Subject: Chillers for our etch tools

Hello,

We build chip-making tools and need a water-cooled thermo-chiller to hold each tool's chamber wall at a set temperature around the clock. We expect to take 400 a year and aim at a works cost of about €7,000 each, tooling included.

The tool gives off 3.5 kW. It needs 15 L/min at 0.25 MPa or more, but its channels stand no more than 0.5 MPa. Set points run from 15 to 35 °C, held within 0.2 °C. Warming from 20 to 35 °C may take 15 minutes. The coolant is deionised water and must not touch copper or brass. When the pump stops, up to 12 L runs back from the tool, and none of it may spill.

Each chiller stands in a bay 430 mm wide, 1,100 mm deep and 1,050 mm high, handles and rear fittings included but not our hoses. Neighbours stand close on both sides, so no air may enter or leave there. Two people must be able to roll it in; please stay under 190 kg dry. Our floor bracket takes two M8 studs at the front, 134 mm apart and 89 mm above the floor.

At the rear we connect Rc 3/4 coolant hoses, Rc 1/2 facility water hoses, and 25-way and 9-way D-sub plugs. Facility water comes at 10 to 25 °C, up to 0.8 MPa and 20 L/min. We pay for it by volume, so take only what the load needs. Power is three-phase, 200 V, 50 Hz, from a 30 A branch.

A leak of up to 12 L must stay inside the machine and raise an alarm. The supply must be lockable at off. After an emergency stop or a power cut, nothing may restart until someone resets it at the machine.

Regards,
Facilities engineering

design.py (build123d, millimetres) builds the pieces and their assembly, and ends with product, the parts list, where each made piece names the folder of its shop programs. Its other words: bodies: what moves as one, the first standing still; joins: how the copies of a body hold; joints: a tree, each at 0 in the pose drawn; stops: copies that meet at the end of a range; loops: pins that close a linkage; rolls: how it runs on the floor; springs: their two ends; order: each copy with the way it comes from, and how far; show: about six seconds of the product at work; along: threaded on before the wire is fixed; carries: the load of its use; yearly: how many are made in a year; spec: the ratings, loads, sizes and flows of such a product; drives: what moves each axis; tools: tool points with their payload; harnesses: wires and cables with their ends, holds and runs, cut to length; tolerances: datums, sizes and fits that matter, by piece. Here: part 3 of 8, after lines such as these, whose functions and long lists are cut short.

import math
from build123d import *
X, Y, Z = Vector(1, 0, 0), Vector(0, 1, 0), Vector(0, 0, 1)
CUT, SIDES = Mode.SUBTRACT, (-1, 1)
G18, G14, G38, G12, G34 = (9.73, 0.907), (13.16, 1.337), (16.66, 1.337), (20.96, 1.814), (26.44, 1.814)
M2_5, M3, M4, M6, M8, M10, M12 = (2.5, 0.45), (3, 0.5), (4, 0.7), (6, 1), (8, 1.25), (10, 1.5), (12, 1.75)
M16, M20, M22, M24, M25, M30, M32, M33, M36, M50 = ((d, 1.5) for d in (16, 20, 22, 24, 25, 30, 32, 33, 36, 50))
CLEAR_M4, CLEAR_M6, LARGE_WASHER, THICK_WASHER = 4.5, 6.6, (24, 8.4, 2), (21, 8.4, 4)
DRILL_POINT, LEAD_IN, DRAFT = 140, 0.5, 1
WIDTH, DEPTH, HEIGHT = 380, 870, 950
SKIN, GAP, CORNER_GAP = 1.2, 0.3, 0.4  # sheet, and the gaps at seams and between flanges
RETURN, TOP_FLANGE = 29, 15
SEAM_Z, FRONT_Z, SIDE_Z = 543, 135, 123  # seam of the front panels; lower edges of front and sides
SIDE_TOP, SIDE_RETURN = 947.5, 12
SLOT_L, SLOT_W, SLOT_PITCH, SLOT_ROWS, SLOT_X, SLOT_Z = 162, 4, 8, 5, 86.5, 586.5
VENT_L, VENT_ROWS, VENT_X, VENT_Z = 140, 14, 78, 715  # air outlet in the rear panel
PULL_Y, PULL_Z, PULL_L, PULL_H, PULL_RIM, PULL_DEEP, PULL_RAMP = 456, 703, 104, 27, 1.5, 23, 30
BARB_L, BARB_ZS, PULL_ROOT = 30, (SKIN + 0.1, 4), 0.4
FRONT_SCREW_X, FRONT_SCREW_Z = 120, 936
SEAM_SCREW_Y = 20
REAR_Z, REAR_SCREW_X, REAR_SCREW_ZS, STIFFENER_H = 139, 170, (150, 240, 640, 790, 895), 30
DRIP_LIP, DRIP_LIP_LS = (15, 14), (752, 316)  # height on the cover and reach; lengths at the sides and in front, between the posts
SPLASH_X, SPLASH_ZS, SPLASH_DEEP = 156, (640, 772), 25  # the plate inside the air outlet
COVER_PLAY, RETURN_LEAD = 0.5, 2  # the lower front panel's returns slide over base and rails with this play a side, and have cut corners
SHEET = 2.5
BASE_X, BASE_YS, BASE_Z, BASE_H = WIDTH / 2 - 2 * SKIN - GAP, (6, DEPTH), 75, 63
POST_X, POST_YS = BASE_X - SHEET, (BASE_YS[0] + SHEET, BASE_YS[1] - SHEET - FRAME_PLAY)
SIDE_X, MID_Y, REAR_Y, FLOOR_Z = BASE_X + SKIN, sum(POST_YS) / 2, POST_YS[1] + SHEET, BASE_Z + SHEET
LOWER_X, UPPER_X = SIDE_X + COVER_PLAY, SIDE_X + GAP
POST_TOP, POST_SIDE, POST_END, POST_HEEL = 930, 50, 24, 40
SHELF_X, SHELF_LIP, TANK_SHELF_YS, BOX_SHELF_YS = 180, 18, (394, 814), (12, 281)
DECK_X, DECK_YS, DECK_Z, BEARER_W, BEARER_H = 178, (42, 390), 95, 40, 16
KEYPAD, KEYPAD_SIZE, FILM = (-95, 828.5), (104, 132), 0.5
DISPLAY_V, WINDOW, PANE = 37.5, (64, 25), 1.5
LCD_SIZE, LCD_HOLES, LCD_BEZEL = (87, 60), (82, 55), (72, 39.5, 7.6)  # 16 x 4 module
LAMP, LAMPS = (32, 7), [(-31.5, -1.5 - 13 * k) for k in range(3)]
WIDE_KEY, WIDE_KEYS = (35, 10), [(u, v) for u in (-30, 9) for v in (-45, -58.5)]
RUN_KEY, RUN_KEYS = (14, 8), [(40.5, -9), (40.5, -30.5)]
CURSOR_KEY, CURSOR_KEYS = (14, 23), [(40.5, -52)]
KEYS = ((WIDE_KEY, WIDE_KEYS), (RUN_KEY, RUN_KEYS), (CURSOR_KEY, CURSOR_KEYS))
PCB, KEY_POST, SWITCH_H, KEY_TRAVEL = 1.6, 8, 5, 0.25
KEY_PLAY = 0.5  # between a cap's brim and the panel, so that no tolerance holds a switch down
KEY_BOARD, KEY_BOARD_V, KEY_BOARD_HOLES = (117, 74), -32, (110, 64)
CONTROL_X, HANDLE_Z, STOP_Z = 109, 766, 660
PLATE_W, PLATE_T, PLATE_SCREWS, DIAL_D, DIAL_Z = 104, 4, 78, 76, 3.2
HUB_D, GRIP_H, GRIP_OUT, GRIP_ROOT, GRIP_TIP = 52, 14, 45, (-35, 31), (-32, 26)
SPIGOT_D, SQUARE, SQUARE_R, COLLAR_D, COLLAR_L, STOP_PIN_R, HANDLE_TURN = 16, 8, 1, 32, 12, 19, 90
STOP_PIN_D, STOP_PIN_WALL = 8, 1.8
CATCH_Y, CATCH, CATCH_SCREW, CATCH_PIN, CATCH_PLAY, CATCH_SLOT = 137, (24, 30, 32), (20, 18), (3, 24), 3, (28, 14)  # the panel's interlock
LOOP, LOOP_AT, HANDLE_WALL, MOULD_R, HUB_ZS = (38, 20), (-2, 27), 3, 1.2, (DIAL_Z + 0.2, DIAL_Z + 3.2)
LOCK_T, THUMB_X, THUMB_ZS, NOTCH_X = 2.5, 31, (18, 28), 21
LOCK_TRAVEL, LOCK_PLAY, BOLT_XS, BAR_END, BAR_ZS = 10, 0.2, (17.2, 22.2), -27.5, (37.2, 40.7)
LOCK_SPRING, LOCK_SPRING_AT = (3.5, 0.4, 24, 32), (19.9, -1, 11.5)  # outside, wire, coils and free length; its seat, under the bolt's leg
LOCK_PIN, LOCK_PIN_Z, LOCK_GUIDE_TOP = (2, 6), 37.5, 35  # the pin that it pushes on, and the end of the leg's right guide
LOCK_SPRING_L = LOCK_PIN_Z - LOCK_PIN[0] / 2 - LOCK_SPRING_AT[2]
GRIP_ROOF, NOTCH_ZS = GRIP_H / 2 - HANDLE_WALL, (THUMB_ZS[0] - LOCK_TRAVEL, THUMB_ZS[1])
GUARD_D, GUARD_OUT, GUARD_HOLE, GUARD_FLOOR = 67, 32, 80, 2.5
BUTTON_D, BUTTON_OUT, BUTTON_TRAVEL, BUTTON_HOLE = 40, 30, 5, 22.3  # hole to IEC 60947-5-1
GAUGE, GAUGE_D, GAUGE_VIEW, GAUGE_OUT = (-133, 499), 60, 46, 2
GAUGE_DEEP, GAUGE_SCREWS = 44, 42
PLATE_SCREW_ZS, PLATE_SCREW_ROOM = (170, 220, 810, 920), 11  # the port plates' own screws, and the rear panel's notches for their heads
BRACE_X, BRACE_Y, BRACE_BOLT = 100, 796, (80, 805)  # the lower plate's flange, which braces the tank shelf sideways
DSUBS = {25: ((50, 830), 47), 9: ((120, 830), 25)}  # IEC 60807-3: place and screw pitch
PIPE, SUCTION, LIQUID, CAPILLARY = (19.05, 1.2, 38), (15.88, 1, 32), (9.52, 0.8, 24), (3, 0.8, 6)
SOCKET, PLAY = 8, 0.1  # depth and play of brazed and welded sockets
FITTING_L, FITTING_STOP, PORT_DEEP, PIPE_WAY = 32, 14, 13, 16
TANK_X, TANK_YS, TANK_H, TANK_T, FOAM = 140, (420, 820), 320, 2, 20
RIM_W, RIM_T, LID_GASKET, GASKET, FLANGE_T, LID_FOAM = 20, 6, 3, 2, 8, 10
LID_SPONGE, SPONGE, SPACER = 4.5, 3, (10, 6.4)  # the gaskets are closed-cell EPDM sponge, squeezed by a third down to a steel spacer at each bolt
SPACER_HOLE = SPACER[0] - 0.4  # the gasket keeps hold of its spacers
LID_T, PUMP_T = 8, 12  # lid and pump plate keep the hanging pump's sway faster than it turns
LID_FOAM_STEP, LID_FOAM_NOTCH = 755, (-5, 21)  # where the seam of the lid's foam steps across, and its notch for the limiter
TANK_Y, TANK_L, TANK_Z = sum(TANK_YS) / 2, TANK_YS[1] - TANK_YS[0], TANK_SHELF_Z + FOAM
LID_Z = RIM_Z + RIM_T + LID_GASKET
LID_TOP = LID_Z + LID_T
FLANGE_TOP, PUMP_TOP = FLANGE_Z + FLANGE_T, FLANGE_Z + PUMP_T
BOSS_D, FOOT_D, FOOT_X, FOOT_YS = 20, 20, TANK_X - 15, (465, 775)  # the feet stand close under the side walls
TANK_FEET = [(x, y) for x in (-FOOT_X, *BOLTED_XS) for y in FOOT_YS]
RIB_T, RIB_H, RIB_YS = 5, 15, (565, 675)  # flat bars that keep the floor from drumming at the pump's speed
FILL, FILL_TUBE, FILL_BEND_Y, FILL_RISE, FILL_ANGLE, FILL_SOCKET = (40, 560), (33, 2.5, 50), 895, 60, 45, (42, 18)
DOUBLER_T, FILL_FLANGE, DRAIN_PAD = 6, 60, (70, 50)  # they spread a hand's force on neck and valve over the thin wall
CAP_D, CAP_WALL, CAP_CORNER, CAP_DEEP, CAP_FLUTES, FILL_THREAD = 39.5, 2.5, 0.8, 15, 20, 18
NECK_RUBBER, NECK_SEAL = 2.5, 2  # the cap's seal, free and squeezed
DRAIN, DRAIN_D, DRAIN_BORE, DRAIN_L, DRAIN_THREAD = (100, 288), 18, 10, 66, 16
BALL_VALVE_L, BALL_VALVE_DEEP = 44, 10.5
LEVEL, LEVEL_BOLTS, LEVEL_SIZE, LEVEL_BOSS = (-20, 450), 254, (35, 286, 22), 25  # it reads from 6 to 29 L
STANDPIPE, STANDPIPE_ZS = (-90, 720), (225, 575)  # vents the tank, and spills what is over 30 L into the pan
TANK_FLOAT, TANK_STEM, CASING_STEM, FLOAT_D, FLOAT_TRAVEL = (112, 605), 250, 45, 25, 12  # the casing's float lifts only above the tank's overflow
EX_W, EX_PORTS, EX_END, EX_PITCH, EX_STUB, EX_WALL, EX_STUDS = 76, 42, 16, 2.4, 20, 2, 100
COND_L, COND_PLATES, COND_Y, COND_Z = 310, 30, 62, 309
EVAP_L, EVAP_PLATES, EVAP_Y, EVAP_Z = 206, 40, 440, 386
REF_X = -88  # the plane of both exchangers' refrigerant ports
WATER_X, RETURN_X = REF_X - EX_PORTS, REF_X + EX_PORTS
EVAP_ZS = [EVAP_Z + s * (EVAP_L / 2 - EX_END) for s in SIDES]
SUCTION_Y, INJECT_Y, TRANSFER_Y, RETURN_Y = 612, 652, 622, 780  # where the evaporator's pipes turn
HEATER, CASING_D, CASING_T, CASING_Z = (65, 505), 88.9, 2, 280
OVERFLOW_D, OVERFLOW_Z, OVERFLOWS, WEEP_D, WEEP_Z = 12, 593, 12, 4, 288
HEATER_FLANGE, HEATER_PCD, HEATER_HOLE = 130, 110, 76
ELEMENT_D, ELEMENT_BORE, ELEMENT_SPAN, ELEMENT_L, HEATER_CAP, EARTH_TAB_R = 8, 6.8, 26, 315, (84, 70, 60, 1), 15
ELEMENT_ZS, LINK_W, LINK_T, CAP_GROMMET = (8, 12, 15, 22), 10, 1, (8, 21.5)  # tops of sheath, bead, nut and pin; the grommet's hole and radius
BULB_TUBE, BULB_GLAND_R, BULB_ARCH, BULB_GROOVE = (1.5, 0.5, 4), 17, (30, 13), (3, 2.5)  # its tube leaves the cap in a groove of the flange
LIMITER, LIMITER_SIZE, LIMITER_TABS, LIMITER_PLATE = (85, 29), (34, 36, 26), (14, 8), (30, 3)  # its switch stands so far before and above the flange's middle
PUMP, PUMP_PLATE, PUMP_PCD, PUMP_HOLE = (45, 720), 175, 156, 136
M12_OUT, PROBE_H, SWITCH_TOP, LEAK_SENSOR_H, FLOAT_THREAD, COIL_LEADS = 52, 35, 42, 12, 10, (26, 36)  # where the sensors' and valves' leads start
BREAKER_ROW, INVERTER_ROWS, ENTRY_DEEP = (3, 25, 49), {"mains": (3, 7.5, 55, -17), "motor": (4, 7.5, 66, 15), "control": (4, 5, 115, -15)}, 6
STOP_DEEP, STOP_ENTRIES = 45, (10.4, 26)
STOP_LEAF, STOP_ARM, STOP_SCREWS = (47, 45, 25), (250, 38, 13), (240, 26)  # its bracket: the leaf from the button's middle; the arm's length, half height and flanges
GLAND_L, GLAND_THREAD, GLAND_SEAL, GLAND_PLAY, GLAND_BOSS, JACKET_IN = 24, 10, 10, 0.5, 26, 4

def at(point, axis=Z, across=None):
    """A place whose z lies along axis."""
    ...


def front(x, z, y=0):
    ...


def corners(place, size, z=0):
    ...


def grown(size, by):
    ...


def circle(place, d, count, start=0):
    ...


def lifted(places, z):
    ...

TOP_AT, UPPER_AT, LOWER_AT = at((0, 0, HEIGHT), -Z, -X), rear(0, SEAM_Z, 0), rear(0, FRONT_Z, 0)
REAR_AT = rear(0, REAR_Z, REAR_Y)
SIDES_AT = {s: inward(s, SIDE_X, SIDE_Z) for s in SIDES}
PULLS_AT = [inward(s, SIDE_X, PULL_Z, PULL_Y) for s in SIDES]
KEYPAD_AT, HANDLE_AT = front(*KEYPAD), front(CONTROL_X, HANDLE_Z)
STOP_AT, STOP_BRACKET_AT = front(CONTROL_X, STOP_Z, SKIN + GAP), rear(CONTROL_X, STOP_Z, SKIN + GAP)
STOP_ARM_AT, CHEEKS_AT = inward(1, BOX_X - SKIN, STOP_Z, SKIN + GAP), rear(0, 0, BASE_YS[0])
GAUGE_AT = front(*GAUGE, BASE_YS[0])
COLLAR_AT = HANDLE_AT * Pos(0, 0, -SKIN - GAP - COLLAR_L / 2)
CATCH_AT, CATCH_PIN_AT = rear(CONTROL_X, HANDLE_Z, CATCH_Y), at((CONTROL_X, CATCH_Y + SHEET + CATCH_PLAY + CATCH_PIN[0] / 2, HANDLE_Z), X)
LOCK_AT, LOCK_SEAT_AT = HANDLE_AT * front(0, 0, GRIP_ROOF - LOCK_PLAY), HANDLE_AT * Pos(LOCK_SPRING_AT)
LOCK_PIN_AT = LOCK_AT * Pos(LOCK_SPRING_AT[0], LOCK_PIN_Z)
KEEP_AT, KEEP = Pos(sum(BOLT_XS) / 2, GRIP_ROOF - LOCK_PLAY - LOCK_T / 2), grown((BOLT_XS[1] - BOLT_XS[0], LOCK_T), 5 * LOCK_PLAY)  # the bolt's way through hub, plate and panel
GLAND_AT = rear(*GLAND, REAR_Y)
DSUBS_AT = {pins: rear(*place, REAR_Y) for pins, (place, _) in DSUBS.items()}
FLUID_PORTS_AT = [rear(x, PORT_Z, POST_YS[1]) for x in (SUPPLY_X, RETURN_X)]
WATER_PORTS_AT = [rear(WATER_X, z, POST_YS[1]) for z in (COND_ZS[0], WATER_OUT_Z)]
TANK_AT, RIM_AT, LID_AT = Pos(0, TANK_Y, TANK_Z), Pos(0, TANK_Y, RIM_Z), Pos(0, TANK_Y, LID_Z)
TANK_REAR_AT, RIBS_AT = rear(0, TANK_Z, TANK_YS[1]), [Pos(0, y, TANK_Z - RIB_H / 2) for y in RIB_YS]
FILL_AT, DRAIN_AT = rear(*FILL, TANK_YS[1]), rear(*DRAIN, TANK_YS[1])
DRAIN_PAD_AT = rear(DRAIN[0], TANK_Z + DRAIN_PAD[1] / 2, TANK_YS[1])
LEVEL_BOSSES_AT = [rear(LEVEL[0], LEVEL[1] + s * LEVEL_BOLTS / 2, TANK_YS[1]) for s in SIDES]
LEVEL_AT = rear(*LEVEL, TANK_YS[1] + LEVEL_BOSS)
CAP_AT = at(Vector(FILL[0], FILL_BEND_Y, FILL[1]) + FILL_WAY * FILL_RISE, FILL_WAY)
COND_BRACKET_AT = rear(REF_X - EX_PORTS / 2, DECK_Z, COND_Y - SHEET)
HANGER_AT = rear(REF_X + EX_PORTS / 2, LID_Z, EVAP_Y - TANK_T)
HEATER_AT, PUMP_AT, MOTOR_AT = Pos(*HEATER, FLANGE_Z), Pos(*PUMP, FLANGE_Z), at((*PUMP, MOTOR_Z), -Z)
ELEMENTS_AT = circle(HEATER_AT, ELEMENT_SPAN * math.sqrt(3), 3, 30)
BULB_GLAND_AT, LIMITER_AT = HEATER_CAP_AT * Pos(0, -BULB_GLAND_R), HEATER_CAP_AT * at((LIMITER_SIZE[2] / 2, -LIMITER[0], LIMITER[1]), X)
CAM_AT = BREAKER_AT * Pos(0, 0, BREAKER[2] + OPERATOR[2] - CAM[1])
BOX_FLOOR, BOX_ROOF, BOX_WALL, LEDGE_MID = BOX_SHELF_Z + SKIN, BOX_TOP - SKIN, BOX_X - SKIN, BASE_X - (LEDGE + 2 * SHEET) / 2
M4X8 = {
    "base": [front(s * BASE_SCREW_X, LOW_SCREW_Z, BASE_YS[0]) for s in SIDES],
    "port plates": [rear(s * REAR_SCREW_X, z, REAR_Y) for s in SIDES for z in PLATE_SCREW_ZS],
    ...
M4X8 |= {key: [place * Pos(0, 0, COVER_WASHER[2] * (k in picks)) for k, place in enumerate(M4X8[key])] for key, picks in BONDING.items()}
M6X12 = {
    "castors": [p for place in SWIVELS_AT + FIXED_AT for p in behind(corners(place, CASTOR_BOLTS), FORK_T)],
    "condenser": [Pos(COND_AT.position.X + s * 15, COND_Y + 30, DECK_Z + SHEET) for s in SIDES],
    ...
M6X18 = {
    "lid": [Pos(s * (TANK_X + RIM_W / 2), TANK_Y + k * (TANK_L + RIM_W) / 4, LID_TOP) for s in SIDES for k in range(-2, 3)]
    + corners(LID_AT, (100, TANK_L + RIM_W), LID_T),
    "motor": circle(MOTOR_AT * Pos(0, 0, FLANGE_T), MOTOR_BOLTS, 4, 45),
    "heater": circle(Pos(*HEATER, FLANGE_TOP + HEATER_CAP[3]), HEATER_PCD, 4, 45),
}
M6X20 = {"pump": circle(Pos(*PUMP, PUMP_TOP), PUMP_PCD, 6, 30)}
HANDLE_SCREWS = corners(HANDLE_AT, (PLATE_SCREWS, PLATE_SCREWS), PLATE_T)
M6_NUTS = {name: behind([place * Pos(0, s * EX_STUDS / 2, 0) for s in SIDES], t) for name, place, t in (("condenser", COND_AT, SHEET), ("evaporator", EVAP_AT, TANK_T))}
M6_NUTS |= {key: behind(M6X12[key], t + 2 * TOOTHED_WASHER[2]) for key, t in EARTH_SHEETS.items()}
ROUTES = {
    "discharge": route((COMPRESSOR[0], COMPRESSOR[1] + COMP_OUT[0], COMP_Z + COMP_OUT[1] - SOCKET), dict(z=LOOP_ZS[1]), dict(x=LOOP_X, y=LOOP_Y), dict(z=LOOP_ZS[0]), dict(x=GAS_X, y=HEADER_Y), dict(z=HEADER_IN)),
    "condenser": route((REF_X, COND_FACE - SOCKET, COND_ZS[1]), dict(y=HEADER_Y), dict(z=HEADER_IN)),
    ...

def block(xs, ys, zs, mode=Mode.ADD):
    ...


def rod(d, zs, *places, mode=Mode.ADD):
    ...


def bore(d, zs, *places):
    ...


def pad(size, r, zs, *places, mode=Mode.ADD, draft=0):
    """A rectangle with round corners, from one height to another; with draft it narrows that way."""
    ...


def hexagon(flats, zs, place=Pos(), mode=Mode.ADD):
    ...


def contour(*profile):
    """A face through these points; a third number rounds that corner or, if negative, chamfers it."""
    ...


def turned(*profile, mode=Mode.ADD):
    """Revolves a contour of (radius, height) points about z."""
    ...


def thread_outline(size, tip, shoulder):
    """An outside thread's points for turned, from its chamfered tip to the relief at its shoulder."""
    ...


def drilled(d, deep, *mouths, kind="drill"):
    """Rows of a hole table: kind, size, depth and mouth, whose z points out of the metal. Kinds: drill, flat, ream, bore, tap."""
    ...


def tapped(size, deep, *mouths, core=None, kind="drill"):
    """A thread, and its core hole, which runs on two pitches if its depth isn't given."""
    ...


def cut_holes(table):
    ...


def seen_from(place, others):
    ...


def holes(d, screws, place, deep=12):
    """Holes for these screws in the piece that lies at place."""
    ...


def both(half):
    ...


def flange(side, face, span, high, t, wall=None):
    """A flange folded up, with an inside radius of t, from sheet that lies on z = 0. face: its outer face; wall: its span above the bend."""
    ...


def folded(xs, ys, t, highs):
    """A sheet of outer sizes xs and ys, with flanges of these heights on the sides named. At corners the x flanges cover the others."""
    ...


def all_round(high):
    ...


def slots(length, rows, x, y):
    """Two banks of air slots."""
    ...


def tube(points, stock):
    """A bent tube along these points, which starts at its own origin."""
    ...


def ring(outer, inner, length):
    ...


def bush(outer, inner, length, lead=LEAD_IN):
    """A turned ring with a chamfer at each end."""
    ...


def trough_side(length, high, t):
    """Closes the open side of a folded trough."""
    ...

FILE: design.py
def make_left_panel():
    place, end, high = SIDES_AT[-1], REAR_Y + SKIN - MID_Y, SIDE_TOP - SIDE_Z
    with BuildPart() as panel:
        block((RETURN - MID_Y, end - 2 * SKIN), (0, high), (0, SKIN))
        flange("+x", end, (BASE_Z + BASE_H + TOP_FLANGE - SIDE_Z, high), SIDE_RETURN, SKIN)
        holes(CLEAR_M4, M4X8["sides"], place)
        pad((6, 14), 2.5, (-3 * SKIN, 0), *seen_from(place, M4X8["top"]), mode=CUT)  # open notches: it slides out from under the top cover
        pad(grown((PULL_L, PULL_H), 2 * (GAP - PULL_RIM)), 0.5, (0, SKIN), *seen_from(place, PULLS_AT[:1]), mode=CUT)
    return panel.part


def make_right_panel():
    return mirror(make_left_panel(), Plane.YZ)


def pull_pocket(inset, mouth):
    """The pocket's skin at this inset from the rim's edge. Its lower wall ramps up, from the barb's tip."""
    high, r, deep = PULL_H / 2 - inset, 4 - inset, PULL_DEEP + PULL_RIM - inset
    lean, rise = (math.tan(math.radians(angle)) for angle in (DRAFT, PULL_RAMP))
    knee = BARB_ZS[1] + r * rise / 2
    with BuildPart() as pocket:
        side = (high, mouth), (high - lean * deep, deep, r), ((deep - knee) * rise - high, deep, r), (lean * knee - high, knee, r), (-high, mouth)
        extrude(Plane.YZ * contour(*side), PULL_L / 2 - inset, both=True)
        draft(pocket.faces().filter_by(Plane.YZ), Plane.XY, DRAFT)
        fillet([edge for edge in pocket.edges() if abs(edge.center().X) > BARB_L and edge.center().Z > mouth + PLAY], 0.8 * r)
    return pocket.part


def make_pull():
    outside, inside, wall = pull_pocket(PULL_RIM, 0), pull_pocket(2 * PULL_RIM, -PULL_RIM), PULL_H / 2 - PULL_RIM
    with BuildPart() as pull:
        pad((PULL_L, PULL_H), 1.5, (-PULL_RIM, 0))
        add(outside)
        fillet(pull.edges(Select.LAST).group_by(Axis.Z)[0], PULL_ROOT)
        with BuildSketch(Plane.YZ):  # barbs on the long walls catch behind the panel
            Polygon((wall - 0.2, BARB_ZS[0]), (wall + 0.85, BARB_ZS[0]), (wall - 0.2, BARB_ZS[1]), align=None)
            mirror(about=Plane.YZ)
        extrude(amount=BARB_L / 2, both=True)
        add(inside, mode=CUT)
    return pull.part


def clear_posts(half, ys):
    """Notches a front panel's flange round the two posts."""
    for s in SIDES:
        block((s * (POST_X - POST_END - 3), s * (half - SKIN - GAP / 2)), ys, (POST_YS[0] - 3, RETURN), CUT)


def make_lower_front_panel():
    high = SEAM_Z - GAP - FRONT_Z
    with BuildPart() as panel:
        folded(both(LOWER_X), (0, high), SKIN, dict.fromkeys(("-x", "+x", "+y"), RETURN - GAP))
        for s in SIDES:  # the returns run on down beside the base
            block((s * (LOWER_X - SKIN), s * LOWER_X), (SIDE_Z - FRONT_Z, 0), (BASE_YS[0], RETURN - GAP))
        chamfer(panel.edges().filter_by(Axis.X).group_by(Axis.Y)[0].group_by(Axis.Z)[-1], RETURN_LEAD)
        clear_posts(LOWER_X, (high - SKIN, high))
        holes(CLEAR_M4, M4X8["lower"] + M4X8["seam"], LOWER_AT)
        holes(GAUGE_D + 1, [front(*GAUGE)], LOWER_AT)
    return panel.part


def keypad_openings(place, zs):
    pad(WINDOW, 0.6, zs, place * Pos(0, DISPLAY_V), mode=CUT)
    for size, spots in (*KEYS, (LAMP, LAMPS)):
        pad(size, 2, zs, *(place * Pos(*spot) for spot in spots), mode=CUT)


def make_upper_front_panel():
    with BuildPart() as panel:
        folded(both(UPPER_X), (0, HEIGHT - SEAM_Z), SKIN, all_round(RETURN - GAP))
        clear_posts(UPPER_X, (0, SKIN))
        for x in both(FRONT_SCREW_X):  # the heads of the lower panel's screws locate its foot
            block((x - 4.5, x + 4.5), (0, SKIN), (SEAM_SCREW_Y - 4.5, RETURN), CUT)
        slots(SLOT_L, SLOT_ROWS, SLOT_X, SLOT_Z - SEAM_Z)
        keypad_openings(UPPER_AT.inverse() * KEYPAD_AT, (-SKIN, 0))
        holes(CLEAR_M4, M4X8["upper"] + HANDLE_SCREWS, UPPER_AT)
        holes(SPIGOT_D + 2, [HANDLE_AT], UPPER_AT)
        pad(KEEP, 0.8, (-SKIN, 0), *seen_from(UPPER_AT, [HANDLE_AT * KEEP_AT]), mode=CUT)
        holes(GUARD_HOLE, [front(CONTROL_X, STOP_Z)], UPPER_AT)
    return panel.part


def make_rear_panel():
    def through(places):
        return [Pos(p.position.X, p.position.Y) for p in seen_from(REAR_AT, places)]

    with BuildPart() as panel:
        block(both(SIDE_X - SIDE_RETURN - GAP), (0, SIDE_TOP - REAR_Z), (0, SKIN))
        slots(VENT_L, VENT_ROWS, VENT_X, VENT_Z - REAR_Z)
        holes(CLEAR_M4, M4X8["rear"], REAR_AT)
        notches = (Pos(s * (REAR_SCREW_X + PLATE_SCREW_ROOM / 2), z - REAR_Z) for s in SIDES for z in PLATE_SCREW_ZS)
        pad((2 * PLATE_SCREW_ROOM, PLATE_SCREW_ROOM), 3, (0, SKIN), *notches, mode=CUT)
        bore(56, (0, SKIN), *through([*FLUID_PORTS_AT, GLAND_AT]))
        bore(46, (0, SKIN), *through(WATER_PORTS_AT))
        rise = round(CAP_AT.position.Z - FILL[1])  # the panel comes off over the fill neck and the shut drain valve
        pad(grown((0, rise), FILL_TUBE[0] + 5), FILL_TUBE[0] / 2 + 2, (0, SKIN), *through([FILL_AT * Pos(0, rise / 2)]), mode=CUT)
        pad((52, 52), 5, (0, SKIN), *through([DRAIN_AT * Pos(0, 11)]), mode=CUT)
        pad((24, LEVEL_BOLTS - 15), 5, (0, SKIN), *through([LEVEL_AT]), mode=CUT)
        for pins, (_, pitch) in DSUBS.items():
            pad((pitch + 14, 22), 2, (0, SKIN), *through([DSUBS_AT[pins]]), mode=CUT)
    return panel.part


def drip_lip(length):
    """Folded inward and down at 45 degrees, it leads water from a cover's inside over the rim of the base."""
    (high, reach), t, slant = DRIP_LIP, SKIN, SKIN / math.sqrt(2)
    profile = (high, 0), (0, 0, 2 * t), (-reach, reach), (slant - reach, slant + reach), (2 * slant - t, t, t), (high, t)
    with BuildPart() as lip:
        extrude(Plane.YZ * contour(*profile), length / 2, both=True)
    return lip.part


def make_side_lip():
    return drip_lip(DRIP_LIP_LS[0])


def make_front_lip():
    return drip_lip(DRIP_LIP_LS[1])


def make_splash_plate():
    """Keeps a jet from the air slots. Air passes at its open top and bottom; its flanges end above the stiffener."""
    high, foot = SPLASH_ZS[1] - SPLASH_ZS[0], REAR_SCREW_ZS[2] + STIFFENER_H / 2 + 2 - SPLASH_ZS[0]
    with BuildPart() as plate:
        block(both(SPLASH_X - 2 * SKIN), (0, high), (0, SKIN))
        for side, face in zip(("-x", "+x"), both(SPLASH_X)):
            flange(side, face, (foot, high), SPLASH_DEEP, SKIN)
    return plate.part


def make_rear_stiffener():
    with BuildPart() as strip:
        block(both(SHELF_X), both(STIFFENER_H / 2), (0, SHEET))
        bore(CLEAR_M4, (0, SHEET), *(Pos(x, 0) for x in both(REAR_SCREW_X)))
    return strip.part


# ---------------------------------------------------------------- controls on the front


def make_keypad_film():
    with BuildPart() as film:
        pad(KEYPAD_SIZE, 4, (0, FILM))
        keypad_openings(Pos(), (0, FILM))
    return film.part


def pane(size, r):
    with BuildPart() as piece:
        pad(grown(size, -GAP), r, (0, PANE))
    return piece.part


def make_display_window():
    return pane(WINDOW, 0.6)


def make_lamp_lens():
    return pane(LAMP, 2)


def key(size):
    """A cap that is captive between the panel and its switch."""
    with BuildPart() as cap:
        pad(grown(size, -0.6), 1.7, (-SKIN - KEY_PLAY, FILM + 0.5))
        pad(grown(size, 2), 2, (-SKIN - KEY_POST + SWITCH_H, -SKIN - KEY_PLAY))
    return cap.part


def make_wide_key():
    return key(WIDE_KEY)


def make_run_key():
    return key(RUN_KEY)


def make_cursor_key():
    return key(CURSOR_KEY)


def make_key_switch():
    with BuildPart() as switch:
        block(both(3), both(3), (0, 3.5))
        bore(4.6, (2.5 - KEY_TRAVEL, 3))
        bore(3.6, (3, 3.5))
    return switch.part


def make_switch_plunger():
    with BuildPart() as plunger:
        rod(4.5, (2.5, 3))
        rod(3.5, (3, SWITCH_H))
    return plunger.part


def board(size, pattern, d):
    with BuildPart() as piece:
        pad(size, 2, (0, PCB))
        bore(d, (0, PCB), *corners(Pos(), pattern))
    return piece.part


def make_key_board():
    return board(KEY_BOARD, KEY_BOARD_HOLES, 2.7)


def make_display_board():
    return board(LCD_SIZE, LCD_HOLES, 3)


def make_display_screen():
    with BuildPart() as screen:
        pad(LCD_BEZEL, 0.5, (PCB, PCB + LCD_BEZEL[2]))
    return screen.part


def make_handle_plate():
    hole, short = SPIGOT_D / 2 + 0.25, math.degrees((GAP - PLAY) / STOP_PIN_R)
    with BuildPart() as plate:
        pad((PLATE_W, PLATE_W), 6, (0, PLATE_T), draft=2 * DRAFT)
        fillet(plate.edges().group_by(Axis.Z)[-1], 0.8)
        turned((0, 0), (hole, 0), (hole, DIAL_Z, 0.8), (DIAL_D / 2, DIAL_Z, PLATE_T / 2), (DIAL_D / 2, 2 * PLATE_T), (0, 2 * PLATE_T), mode=CUT)
        with BuildSketch():  # the handle's pin runs here, from off to on
            SlotArc(Edge.make_circle(STOP_PIN_R, start_angle=270 - HANDLE_TURN + short, end_angle=270 - short), STOP_PIN_D + 2 * GAP)
        extrude(amount=PLATE_T, mode=CUT)
        fillet(plate.edges(Select.LAST).group_by(Axis.Z)[-1], 0.8)
        pad(KEEP, MOULD_R, (0, PLATE_T), KEEP_AT, mode=CUT, draft=-DRAFT)
        with Locations(*seen_from(HANDLE_AT, HANDLE_SCREWS)):
            CounterSinkHole(CLEAR_M4 / 2, 4.5, counter_sink_angle=90)
    return plate.part


def grip_hollow(play=0):
    """The grip is cored from below"""
    inset, root = HANDLE_WALL + play, HUB_ZS[1] + 0.7 + play
    plan = (GRIP_ROOT[0] + inset, root), (GRIP_ROOT[1] - inset, root), (GRIP_TIP[1] - inset, GRIP_OUT - inset), (GRIP_TIP[0] + inset, GRIP_OUT - inset)
    with BuildPart() as hollow:
        extrude(Plane.XZ.offset(GRIP_H / 2) * contour(*((*corner, 1.5) for corner in plan)), HANDLE_WALL - GRIP_H, taper=DRAFT)
        fillet(hollow.edges().group_by(Axis.Y)[-1], 1)
    return hollow.part


def bolt_way():
    with BuildPart() as slot:
        pad(KEEP, MOULD_R, (HUB_ZS[0], NOTCH_ZS[0] + 1), KEEP_AT, draft=DRAFT)
    return slot.part


def grip_opening(size, r, middle):
    """Through the grip, with draft to both sides."""
    for s in SIDES:
        pad(size, r, (0, s * GRIP_H / 2), front(*middle), mode=CUT, draft=-DRAFT)


def handle_moulding():
    (seat, crown), end, cores = HUB_ZS, -SKIN - GAP - COLLAR_L, [grip_hollow(), bolt_way()]
    with BuildPart() as handle:
        extrude(Plane.XZ * contour(*((x, crown - 2) for x in GRIP_ROOT), *((x, GRIP_OUT) for x in GRIP_TIP[::-1])), GRIP_H / 2, both=True, taper=DRAFT)
        fillet([edge for edge in handle.edges() if abs(edge.center().Y) > GRIP_H / 2 - 1 and edge.bounding_box().size.Z > LOOP[1]], 4.5)
        fillet([edge for edge in handle.edges() if edge.center().Z > GRIP_OUT - 1 and abs(edge.center().Y) > PLAY], MOULD_R)
        turned((0, end), (SPIGOT_D / 2 - 0.2, end), (SPIGOT_D / 2, seat, 0.8), (HUB_D / 2, seat), (HUB_D / 2, crown - 0.5), (0, crown))
        fillet(handle.edges(Select.NEW), 0.8)
        rod(STOP_PIN_D, (0.5, seat), Pos(0, -STOP_PIN_R))
        fillet(handle.edges().sort_by_distance((0, -STOP_PIN_R, seat))[0], 0.8)
        with Locations((0, -STOP_PIN_R, 0)):  # the stop pin is cored
            Cone(STOP_PIN_D / 2 - STOP_PIN_WALL + 0.2, STOP_PIN_D / 2 - STOP_PIN_WALL, seat, align=(Align.CENTER, Align.CENTER, Align.MIN), mode=CUT)
        fillet(handle.edges(Select.LAST).sort_by(Axis.Z)[-1], 0.8)
        pad(grown((SQUARE, SQUARE), 0.5), SQUARE_R, (end, seat + 0.5), mode=CUT, draft=0.55)
        fillet(handle.edges(Select.LAST).group_by(Axis.Z)[-1], 0.8)
        grip_opening(LOOP, 2, LOOP_AT)
        grip_opening((2 * NOTCH_X, NOTCH_ZS[1] - NOTCH_ZS[0]), 1, (2 * NOTCH_X, sum(NOTCH_ZS) / 2))
        add(cores, mode=CUT)
    return handle.part


def make_handle():
    with BuildPart() as handle:
        add(handle_moulding())
        bore(CLEAR_M4, (0, SPIGOT_D), HANDLE_AT.inverse() * COLLAR_AT * at((0, 0, 0), -X))
    return handle.part


def make_lock_plate():
    """Pushed in at off, its bolt enters the panel, and a padlock through the loop stands behind its bar."""
    (left, right), tip = BOLT_XS, NOTCH_ZS[0]
    with BuildPart() as plate:
        extrude(contour((left, tip, -1), (right, tip, -1), (right, THUMB_ZS[0]), *((THUMB_X, z, 1) for z in THUMB_ZS), (right, THUMB_ZS[1]),
                        (right, BAR_ZS[1], 1), (BAR_END, BAR_ZS[1], 1), (BAR_END, BAR_ZS[0]), (left, BAR_ZS[0], 2)), LOCK_T)
        bore(LOCK_PIN[0], (0, LOCK_T), LOCK_AT.inverse() * LOCK_PIN_AT)
    return plate.part


def make_grip_insert():
    """Closes the grip, guides the lock plate's leg on both sides, and holds the spring in line with it"""
    filling, (x, y, z), r = grip_hollow(PLAY), LOCK_SPRING_AT, LOCK_SPRING[0] / 2 + LOCK_PLAY
    slit = GRIP_ROOF - LOCK_T - 2 * LOCK_PLAY, GRIP_ROOF
    with BuildPart() as insert:
        add(filling)
        grip_opening(LOOP, 2, LOOP_AT)
        block((BAR_END - LOCK_PLAY, BOLT_XS[0]), slit, (BAR_ZS[0] - LOCK_TRAVEL - LOCK_PLAY, GRIP_OUT), CUT)
        block((BOLT_XS[0] - LOCK_PLAY, BOLT_XS[1] + LOCK_PLAY), slit, (0, GRIP_OUT), CUT)
        for zs in ((0, THUMB_ZS[1] + LOCK_PLAY), (LOCK_GUIDE_TOP, GRIP_OUT)):
            block((BOLT_XS[1], THUMB_X), slit, zs, CUT)
        block((x - r, x + r), (y - r, GRIP_ROOF), (z, LOCK_PIN_Z + LOCK_PIN[0]), CUT)
    return insert.part


def make_lock_spring():
    """The coil's envelope"""
    d, wire, *_ = LOCK_SPRING
    return ring(d, d - 2 * wire, LOCK_SPRING_L)


def make_handle_collar():
    with BuildPart() as collar:
        add(bush(COLLAR_D, SPIGOT_D, COLLAR_L).moved(Pos(0, 0, -COLLAR_L / 2)))
        bore(M4[0], (0, COLLAR_D), at((0, 0, 0), -X))
    return collar.part

def make_breaker_shaft():
    with BuildPart() as shaft:
        pad((SQUARE, SQUARE), SQUARE_R, (6 - CAM_AT.position.Y, 3))
        bore(CATCH_PIN[0], both(SQUARE), *seen_from(HANDLE_AT, [CATCH_PIN_AT]))
    return shaft.part


def make_interlock_bracket():
    """The shaft's cross pin passes its slot only at off, so the panel stays on while the breaker is closed. With the panel off, the slot takes a padlock."""
    with BuildPart() as bracket:
        folded((CONTROL_X - BOX_WALL, CATCH[0]), both(CATCH[1]), SHEET, {"-x": CATCH[2]})
        pad(CATCH_SLOT, 3, (0, SHEET), mode=CUT)
        holes(M4[0], M4X8["interlock"], CATCH_AT)
    return bracket.part


def make_stop_bracket():
    """A channel along the box's side, screwed to the front post's cheek at one end and beside the rear wall at the other. Its leaf carries the button."""
    (beyond, half_leaf, short), (length, half, lip), button = STOP_LEAF, STOP_ARM, BOX_WALL - CONTROL_X
    with BuildPart() as bracket:
        folded((-length, 0), both(half), SHEET, {"+x": button, "-y": lip, "+y": lip})
        block((-SHEET, 0), both(half_leaf), (button - short, button + beyond))
        holes(BUTTON_HOLE, [STOP_AT], STOP_ARM_AT)
        holes(M4[0], M4X8["stop"], STOP_ARM_AT)
        holes(CLEAR_M4, M4X8["stop arm"], STOP_ARM_AT)
    return bracket.part


def make_stop_guard():
    r, top = GUARD_D / 2, GUARD_OUT + SKIN + GAP
    with BuildPart() as guard:
        turned((BUTTON_HOLE / 2, 0), (r + 0.5, 0), (r + 0.5, 8), (r - 0.5, 8), (r - 0.5, top, 0.5), (r - 2.5, top, 0.5), (r - 2.5, GUARD_FLOOR, 1), (BUTTON_HOLE / 2, GUARD_FLOOR))
    return guard.part


def make_stop_body():
    with BuildPart() as body:
        rod(M22[0], (-14, GUARD_FLOOR))
        rod(29.5, (GUARD_FLOOR, 12))
        bore(16.2, (-BUTTON_TRAVEL, 12))
    return body.part


def make_stop_head():
    r, top = BUTTON_D / 2, BUTTON_OUT + SKIN + GAP
    with BuildPart() as head:
        with BuildSketch(Plane.XZ):
            with BuildLine():
                Polyline((0, top), (0, 0), (8, 0), (8, 12 + BUTTON_TRAVEL), (r, 12 + BUTTON_TRAVEL), (r, top - 7))
                TangentArc((0, top), (r, top - 7), tangent=(1, 0))
            make_face()
        revolve(axis=Axis.Z)
    return head.part


def make_stop_nut():
    return ring(29, M22[0], 6)


def make_stop_contacts():
    with BuildPart() as contacts:
        pad((30, 38), 2, (-20, -10))
        bore(M22[0], (-14, -10))
        for s in SIDES:
            block((s * 0.2, s * 10.2), both(19), (-STOP_DEEP, -20))
        bore(4, (-STOP_DEEP, ENTRY_DEEP - STOP_DEEP), *corners(Pos(), STOP_ENTRIES))
    return contacts.part


def make_gauge_bracket():
    with BuildPart() as bracket:
        pad((82, 66), 3, (-SHEET, 0), Pos(-5, 0))
        bore(M50[0] + 0.5, (-SHEET, 0))
        holes(CLEAR_M4, M4X8["gauge"], GAUGE_AT)
    return bracket.part


def make_gauge_case():
    top = BASE_YS[0] + GAUGE_OUT
    with BuildPart() as case:
        turned((0, -24), (M50[0] / 2, -24, 2), (M50[0] / 2, 0), (GAUGE_D / 2, 0), (GAUGE_D / 2, top, 1.5), (GAUGE_VIEW / 2, top), (GAUGE_VIEW / 2, top - 2.5), (0, top - 2.5))
        rod(8, (-GAUGE_DEEP, -24))
        bore(CAPILLARY[0] + PLAY, (-GAUGE_DEEP, 6 - GAUGE_DEEP))
        bore(2.1, (-5, top))
    return case.part


def make_gauge_dial():
    z = BASE_YS[0] + GAUGE_OUT - 2
    with BuildPart() as dial:
        rod(GAUGE_VIEW, (z - 0.5, z))
        bore(3, (z - 0.5, z))
        with BuildSketch(Plane.XY.offset(z)), PolarLocations(GAUGE_VIEW / 2 - 3, 11, -45, 270, endpoint=True):
            Rectangle(3, 0.5)
        extrude(amount=-0.2, mode=CUT)
    return dial.part


def make_gauge_pointer():
    z = BASE_YS[0] + GAUGE_OUT - 1.5
    with BuildPart() as pointer:
        with BuildSketch(Plane.XY.offset(z)):
            Polygon((-2.5, -5), (2.5, -5), (0.8, 20), (-0.8, 20), align=None)
        extrude(amount=0.5)
        rod(2, (-5, z))
    return pointer.part


# ---------------------------------------------------------------- tank

LID_SIZE, TANK_INSIDE = grown((2 * TANK_X, TANK_L), 2 * RIM_W), grown((2 * TANK_X, TANK_L), -2 * TANK_T)
STRIP_W, STRIP_Z = RIM_W + TANK_T, -(LID_GASKET + LID_SPONGE) / 2
SIDE_STRIPS_AT = [LID_AT * at((s * (LID_SIZE[0] - STRIP_W) / 2, 0, STRIP_Z), Z, Y) for s in SIDES]
END_STRIPS_AT = [LID_AT * Pos(0, s * (LID_SIZE[1] - STRIP_W) / 2, STRIP_Z) for s in SIDES]
LID_PIPES = [(PIPE, (RETURN_X, RETURN_Y)), (SUCTION, (REF_X, SUCTION_Y)), (LIQUID, (REF_X, INJECT_Y))]
LID_SLEEVES_AT = [Pos(*spot, LID_TOP + LID_FOAM) for _, spot in LID_PIPES]


def on_lid(spot):
    return Pos(spot[0], spot[1] - TANK_Y)


def make_tank_trough():
    with BuildPart() as trough:
        folded(both(TANK_X - TANK_T), both(TANK_L / 2), TANK_T, {"-y": TANK_H, "+y": TANK_H})
        holes(FILL_TUBE[0] - 2 * FILL_TUBE[1], [FILL_AT], TANK_AT)
        holes(DRAIN_BORE, [DRAIN_AT], TANK_AT)
        holes(8, LEVEL_BOSSES_AT, TANK_AT)
        bore(FILL_TUBE[0] + 2 * PLAY, (0, TANK_T), on_lid(STANDPIPE))
    return trough.part


def make_tank_side():
    return trough_side(TANK_L, TANK_H, TANK_T)


def make_tank_rim():
    with BuildPart() as rim:
        pad(LID_SIZE, 8, (0, RIM_T))
        pad(TANK_INSIDE, 3, (0, RIM_T), mode=CUT)
        holes(M6[0], M6X18["lid"], LID_AT)
    return rim.part


def gasket_strip(length, place):
    """Four butted strips, above the water, keep dust out and vapour in. With the lid unbolted and wedged up, each is drawn out sideways."""
    with BuildPart() as strip:
        block(both(length / 2), both(STRIP_W / 2), (0, LID_SPONGE))
        holes(SPACER_HOLE, M6X18["lid"], place, 2 * LID_T)
    return strip.part


def make_lid_gasket():
    return gasket_strip(LID_SIZE[1], SIDE_STRIPS_AT[0])


def make_lid_end_gasket():
    return gasket_strip(TANK_INSIDE[0], END_STRIPS_AT[0])


def make_tank_lid():
    """It carries the evaporator, and stays with the sealed refrigerant circuit. The pump's opening is the hand hole, for cleaning and for the level switch."""
    with BuildPart() as lid:
        pad(LID_SIZE, 8, (0, LID_T))
        for d, spot in ((PUMP_HOLE, PUMP), (HEATER_HOLE, HEATER), (M10[0], TANK_FLOAT)):
            bore(d, (0, LID_T), on_lid(spot))
        for stock, spot in LID_PIPES:
            bore(stock[0] + 2 * PLAY, (0, LID_T), on_lid(spot))
        holes(CLEAR_M6, M6X18["lid"], LID_AT)
        holes(M6[0], M6X20["pump"] + M6X18["heater"], LID_AT, PUMP_TOP - LID_Z)
    return lid.part


def make_tank_foot():
    return bush(FOOT_D, M6[0], FOAM)


def make_tank_rib():
    with BuildPart() as rib:
        Box(2 * TANK_X, RIB_T, RIB_H)
    return rib.part


def make_level_boss():
    return bush(BOSS_D, M12[0], LEVEL_BOSS)


def make_overflow_pipe():
    d, wall, _ = FILL_TUBE
    return ring(d, d - 2 * wall, STANDPIPE_ZS[1] - STANDPIPE_ZS[0])


def make_level_gauge():
    """Water and air reach its sight tube through the two hollow bolts."""
    bolts, top = [Pos(0, s * LEVEL_BOLTS / 2) for s in SIDES], LEVEL_SIZE[2] - 5
    with BuildPart() as gauge:
        pad(LEVEL_SIZE, 8, (0, top))
        pad((17, LEVEL_BOLTS - 18), 3, (top - 2, top), mode=CUT)
        rod(M12[0], (-21, 0), *bolts)
        for bolt in bolts:
            hexagon(17, (top, LEVEL_SIZE[2]), bolt)
        bore(8, both(LEVEL_BOLTS / 2 + 4), at(Z * top / 2, Y))
        bore(5, (-21, top / 2), *bolts)
    return gauge.part


def make_fill_socket():
    (d, high), r, way, rim = FILL_SOCKET, FILL_TUBE[0] / 2 + PLAY, FILL_TUBE[0] / 2 - FILL_TUBE[1], FILL_FLANGE / 2
    with BuildPart() as socket:
        turned((way, 0), (rim, 0), (rim, DOUBLER_T), (d / 2, DOUBLER_T, 2), (d / 2, high, -1), (r, high), (r, SOCKET), (way, SOCKET))
    return socket.part


def make_neck_seal():
    return ring(M33[0] - 2 * CAP_CORNER, FILL_TUBE[0] - 2 * FILL_TUBE[1] - 1, NECK_RUBBER)


def make_fill_neck():
    return tube(ROUTES["fill"], FILL_TUBE)


def make_fill_cap():
    r, top = CAP_D / 2, NECK_SEAL + CAP_WALL
    with BuildPart() as cap:
        turned((M33[0] / 2, -CAP_DEEP), (r, -CAP_DEEP), (r - 0.4, top, CAP_WALL + CAP_CORNER), (0, top), (0, NECK_SEAL), (M33[0] / 2, NECK_SEAL, CAP_CORNER))
        with Locations(*circle(Pos(0, 0, -CAP_DEEP), CAP_D + 3, CAP_FLUTES)):  # finger flutes
            Cone(2, 2.4, CAP_DEEP + top, align=(Align.CENTER, Align.CENTER, Align.MIN), mode=CUT)
        bore(1.5, (0, top))  # breather
    return cap.part


def make_drain_nipple():
    shoulder = DRAIN_L - DRAIN_THREAD
    with BuildPart() as nipple:
        turned((DRAIN_BORE / 2, 0), (DRAIN_D / 2, 0), (DRAIN_D / 2, shoulder), *thread_outline(G38, DRAIN_L, shoulder)[::-1], (DRAIN_BORE / 2, DRAIN_L))
    return nipple.part


def make_drain_pad():
    with BuildPart() as plate:
        pad(DRAIN_PAD, 8, (0, DOUBLER_T))
        bore(DRAIN_D + 4 * PLAY, (0, DOUBLER_T), *seen_from(DRAIN_PAD_AT, [DRAIN_AT]))
    return plate.part


def make_drain_valve():
    """Rc 3/8 at both ends."""
    end, stem = BALL_VALVE_L / 2, at((0, 0, 0), Y)
    with BuildPart() as body:
        rod(22, both(end - BALL_VALVE_DEEP))
        rod(13.5, (0, 24), stem)
        for s in SIDES:
            hexagon(21, (end - BALL_VALVE_DEEP - 1, end), at((0, 0, 0), s * Z))
            bore(G38[0], (s * end, s * (end - BALL_VALVE_DEEP)))
        bore(DRAIN_BORE, both(end))
        Sphere(8.1, mode=CUT)
        bore(6.7, (0, 24), stem)
    return body.part


def make_drain_handle():
    """Ball, stem and wing handle, shut."""
    stem = at((0, 0, 0), Y)
    with BuildPart() as handle:
        Sphere(8, rotation=(0, 90, 0))
        rod(6.5, (0, 26), stem)
        pad((46, 10), 4, (24.3, 34), stem)
        bore(DRAIN_BORE, both(10), at((0, 0, 0), X))
    return handle.part


def make_bottom_insulation():
    """One of two die-cut layers."""
    with BuildPart() as foam:
        block(both(TANK_X + FOAM), both(TANK_L / 2 + FOAM), (0, FOAM / 2))
        bore(FOOT_D + 4, (0, FOAM), *map(on_lid, TANK_FEET))
        bore(FILL_TUBE[0] + 5, (0, FOAM), on_lid(STANDPIPE))
        bore(FOAM, (0, FOAM), *(on_lid((s * BRACE_BOLT[0], BRACE_BOLT[1])) for s in SIDES))
        pad((2 * TANK_X + 2, RIB_T + 8), 2, (0, FOAM), *(on_lid((0, y)) for y in RIB_YS), mode=CUT)
    return foam.part


def make_side_insulation():
    with BuildPart() as foam:
        block(both(TANK_L / 2), (0, TANK_H), (0, FOAM))
    return foam.part


def make_front_insulation():
    with BuildPart() as foam:
        block(both(TANK_X + FOAM), (0, TANK_H), (0, FOAM))
    return foam.part


def make_rear_insulation():
    with BuildPart() as foam:
        add(make_front_insulation())
        bore(BOSS_D + 6, (0, FOAM), *seen_from(TANK_REAR_AT, LEVEL_BOSSES_AT))
        pad(grown((FILL_FLANGE, 2 * FILL_FLANGE), 6), FILL_FLANGE / 2, (0, FOAM), *seen_from(TANK_REAR_AT, [FILL_AT * Pos(0, FILL_FLANGE / 2)]), mode=CUT)
        pad(grown(DRAIN_PAD, 6), 2, (0, FOAM), *seen_from(TANK_REAR_AT, [DRAIN_PAD_AT]), mode=CUT)
    return foam.part


def lid_foam(mode):
    """Two boards, whose seam runs through the lid's three pipes. They are slid in from the sides once all is brazed."""
    step, end = LID_FOAM_STEP - TANK_Y, TANK_L / 2
    with BuildPart() as foam:
        block(both(TANK_X), both(end), (0, LID_FOAM))
        for d, spot in ((PUMP_PLATE, PUMP), (HEATER_FLANGE, HEATER), (M10[0], TANK_FLOAT), *((stock[0], spot) for stock, spot in LID_PIPES)):
            bore(d + 4, (0, LID_FOAM), on_lid(spot))
        block([HEATER[0] + x for x in LID_FOAM_NOTCH], (-end, HEATER[1] - TANK_Y), (0, LID_FOAM), CUT)
        extrude(contour((-TANK_X, -end), (REF_X, -end), (REF_X, step), (RETURN_X, step), (RETURN_X, end), (-TANK_X, end)), LID_FOAM, dir=Z, mode=mode)
    return foam.part


def make_lid_insulation():
    return lid_foam(CUT)


def make_lid_edge_insulation():
    return lid_foam(Mode.INTERSECT)


def float_stem(length):
    """A reed switch's stem, screwed in from below, with a collar at each end of the float's travel."""
    with BuildPart() as stem:
        rod(8, (-length, 0))
        rod(M10[0], (0, FLOAT_THREAD))
        hexagon(14, (-5, 0))
        for z in (-length - 2, FLOAT_D + FLOAT_TRAVEL - length):
            rod(14, (z, z + 2))
    return stem.part


def make_tank_level_switch():
    return float_stem(TANK_STEM)


def make_casing_level_switch():
    return float_stem(CASING_STEM)


def make_float():
    return ring(FLOAT_D, 8.4, FLOAT_D)


# ---------------------------------------------------------------- exchangers and heater

HEATER_FLANGE_HOLES = [
    *drilled(ELEMENT_D + PLAY, FLANGE_T + 1, *(place * Pos(0, s * ELEMENT_SPAN / 2, FLANGE_T) for place in seen_from(HEATER_AT, ELEMENTS_AT) for s in SIDES)),
    *drilled(CLEAR_M6, FLANGE_T + 1, *seen_from(HEATER_AT, lifted(M6X18["heater"], -HEATER_CAP[3]))),
    *tapped(M10, FLANGE_T + 3, Pos(0, 0, FLANGE_T)), *tapped(M8, FLANGE_T + 2.5, *seen_from(HEATER_AT, [BULB_GLAND_AT])),
]


def exchanger(length, plates, gas_side, water_stub, water_port, water_deep):
    """A brazed pack whose channels belong in turn to refrigerant and water; the plates' chevrons are left flat"""
    top = plates * EX_PITCH + 6
    ports = {s: [Pos(s * EX_PORTS / 2, e * (length / 2 - EX_END)) for e in SIDES] for s in SIDES}
    with BuildPart() as pack:
        pad((EX_W, length), EX_END, (0, top))
        for first, s in enumerate(SIDES):
            with BuildSketch(*(Plane.XY.offset(4 + k * EX_PITCH) for k in range(first, plates - 1, 2))):
                Rectangle(EX_W - 4, length - 4 * EX_END)
                with Locations((s * (EX_PORTS / 2 - 3), 0)):
                    Rectangle(26, length - 12)
            extrude(amount=EX_PITCH - 0.4, mode=CUT)
        rod(water_stub, (top, top + EX_STUB), *ports[-gas_side])
        bore(17, (4, top - 3), *ports[1], *ports[-1])
        bore(17, (top - 3, top + EX_STUB), *ports[-gas_side])
        bore(water_port, (top + EX_STUB - water_deep, top + EX_STUB), *ports[-gas_side])
        for port, (d, wall, _) in zip(ports[gas_side], (LIQUID, SUCTION if gas_side > 0 else LIQUID)):
            rod(d + 2 * EX_WALL, (top, top + EX_STUB), port)
            bore(d - 2 * wall, (top - 3, top + EX_STUB), port)
            bore(d + PLAY, (top + EX_STUB - SOCKET, top + EX_STUB), port)
        rod(M6[0], (-12, 0), *(Pos(0, s * EX_STUDS / 2) for s in SIDES))
    return pack.part


def make_evaporator():
    return exchanger(EVAP_L, EVAP_PLATES, 1, PIPE[0] + 2 * EX_WALL, PIPE[0] + PLAY, SOCKET)


def make_condenser():
    return exchanger(COND_L, COND_PLATES, -1, 27, G12[0], PORT_DEEP)


def make_evaporator_hanger():
    with BuildPart() as hanger:
        folded(both(EX_W / 2), (EVAP_Z - EX_STUDS / 2 - 20 - LID_Z, 0), TANK_T, {"+y": 40})
        holes(CLEAR_M6, M6_NUTS["evaporator"], HANGER_AT)
    return hanger.part


def make_condenser_bracket():
    with BuildPart() as bracket:
        folded(both(EX_W / 2 + 2 * SHEET), (0, COND_Z + EX_STUDS / 2 + 20 - DECK_Z), SHEET, {"-y": 48, "-x": 20, "+x": 20})
        holes(CLEAR_M6, M6_NUTS["condenser"] + M6X12["condenser"], COND_BRACKET_AT)
    return bracket.part


def make_heater_casing():
    """Water enters low and spills at the top; the small hole empties it when the pump stops."""
    with BuildPart() as casing:
        add(ring(CASING_D, CASING_D - 2 * CASING_T, LID_Z - CASING_Z))
        bore(OVERFLOW_D, both(OVERFLOW_D), *(place * at(Z * 0, X) for place in circle(Pos(0, 0, OVERFLOW_Z - CASING_Z), CASING_D, OVERFLOWS)))
        bore(PIPE[0] + 2 * PLAY, (0, CASING_D), at((0, 0, EVAP_ZS[0] - CASING_Z), Y))
        bore(WEEP_D, (0, CASING_D), at((0, 0, WEEP_Z - CASING_Z), -Y))
    return casing.part


def make_casing_floor():
    with BuildPart() as floor:
        rod(CASING_D, (0, CASING_T))
    return floor.part


def round_gasket(outer, inner, screws, place):
    with BuildPart() as gasket:
        add(ring(outer, inner, SPONGE))
        holes(SPACER_HOLE, screws, place)
    return gasket.part


def make_heater_gasket():
    return round_gasket(HEATER_FLANGE, HEATER_HOLE, M6X18["heater"], HEATER_AT)


def heater_blank():
    with BuildPart() as disc:
        rod(HEATER_FLANGE, (0, FLANGE_T))
    return disc.part


def make_heater_flange():
    with BuildPart() as plate:
        add(heater_blank())
        cut_holes(HEATER_FLANGE_HOLES)
        with BuildSketch(Plane.XY.offset(FLANGE_T)), Locations((0, -HEATER_FLANGE / 2)):
            SlotCenterToCenter(HEATER_FLANGE - 2 * BULB_ARCH[0], BULB_GROOVE[0], rotation=90)
        extrude(amount=-BULB_GROOVE[1], mode=CUT)
    return plate.part


def hairpin(outer, inner, top):
    """One layer of a tubular element, from this height over the flange down and up again."""
    r, top = ELEMENT_SPAN / 2, FLANGE_T + top
    bend = r + ELEMENT_D / 2 - ELEMENT_L
    with BuildLine(Plane.YZ) as path:
        Line((-r, top), (-r, bend))
        ThreePointArc((-r, bend), (0, bend - r), (r, bend))
        Line((r, bend), (r, top))
    with BuildSketch(Plane((0, -r, top))) as section:
        Circle(outer / 2)
        if inner:
            Circle(inner / 2, mode=CUT)
    sweep(section.sketch, path.wire())


def make_heating_element():
    with BuildPart() as sheath:
        hairpin(ELEMENT_D, ELEMENT_BORE, ELEMENT_ZS[0])
    return sheath.part


def make_element_filling():
    """Packed magnesia, with a ceramic bead at each end."""
    with BuildPart() as filling:
        hairpin(ELEMENT_BORE, M4[0], ELEMENT_ZS[1])
    return filling.part


def make_element_coil():
    """The resistance coil as its envelope, with its threaded pins and their lower nuts."""
    with BuildPart() as coil:
        hairpin(M4[0], 0, ELEMENT_ZS[3])
        for y in both(ELEMENT_SPAN / 2):
            hexagon(7, ELEMENT_ZS[1:3], Pos(0, y, FLANGE_T))
    return coil.part


def make_heater_link():
    """Three of these join the elements in delta."""
    with BuildPart() as link:
        with BuildSketch():
            SlotCenterToCenter(ELEMENT_SPAN, LINK_W, rotation=90)
        extrude(amount=LINK_T)
        bore(CLEAR_M4, (0, LINK_T), *(Pos(0, y) for y in both(ELEMENT_SPAN / 2)))
    return link.part


def make_limiter_bracket():
    """Its foot is welded to the flange's rim, below the cap's brim, so that the limiter lifts out with the heater."""
    (wide, t), (ahead, above) = LIMITER_PLATE, LIMITER
    half, rim, foot = wide / 2, ahead - math.sqrt(HEATER_FLANGE**2 - LIMITER_SIZE[2] ** 2) / 2, (1 - above - FLANGE_T, -above - 1)
    with BuildPart() as bracket:
        extrude(contour((rim, foot[0]), (rim, foot[1]), (half, foot[1], 2), (half, half, 4), (-half, half, 4), (-half, -half, 4), (4, foot[0], 4)), t, dir=Z)
        bore(M10[0] + GLAND_PLAY, (0, t))
    return bracket.part
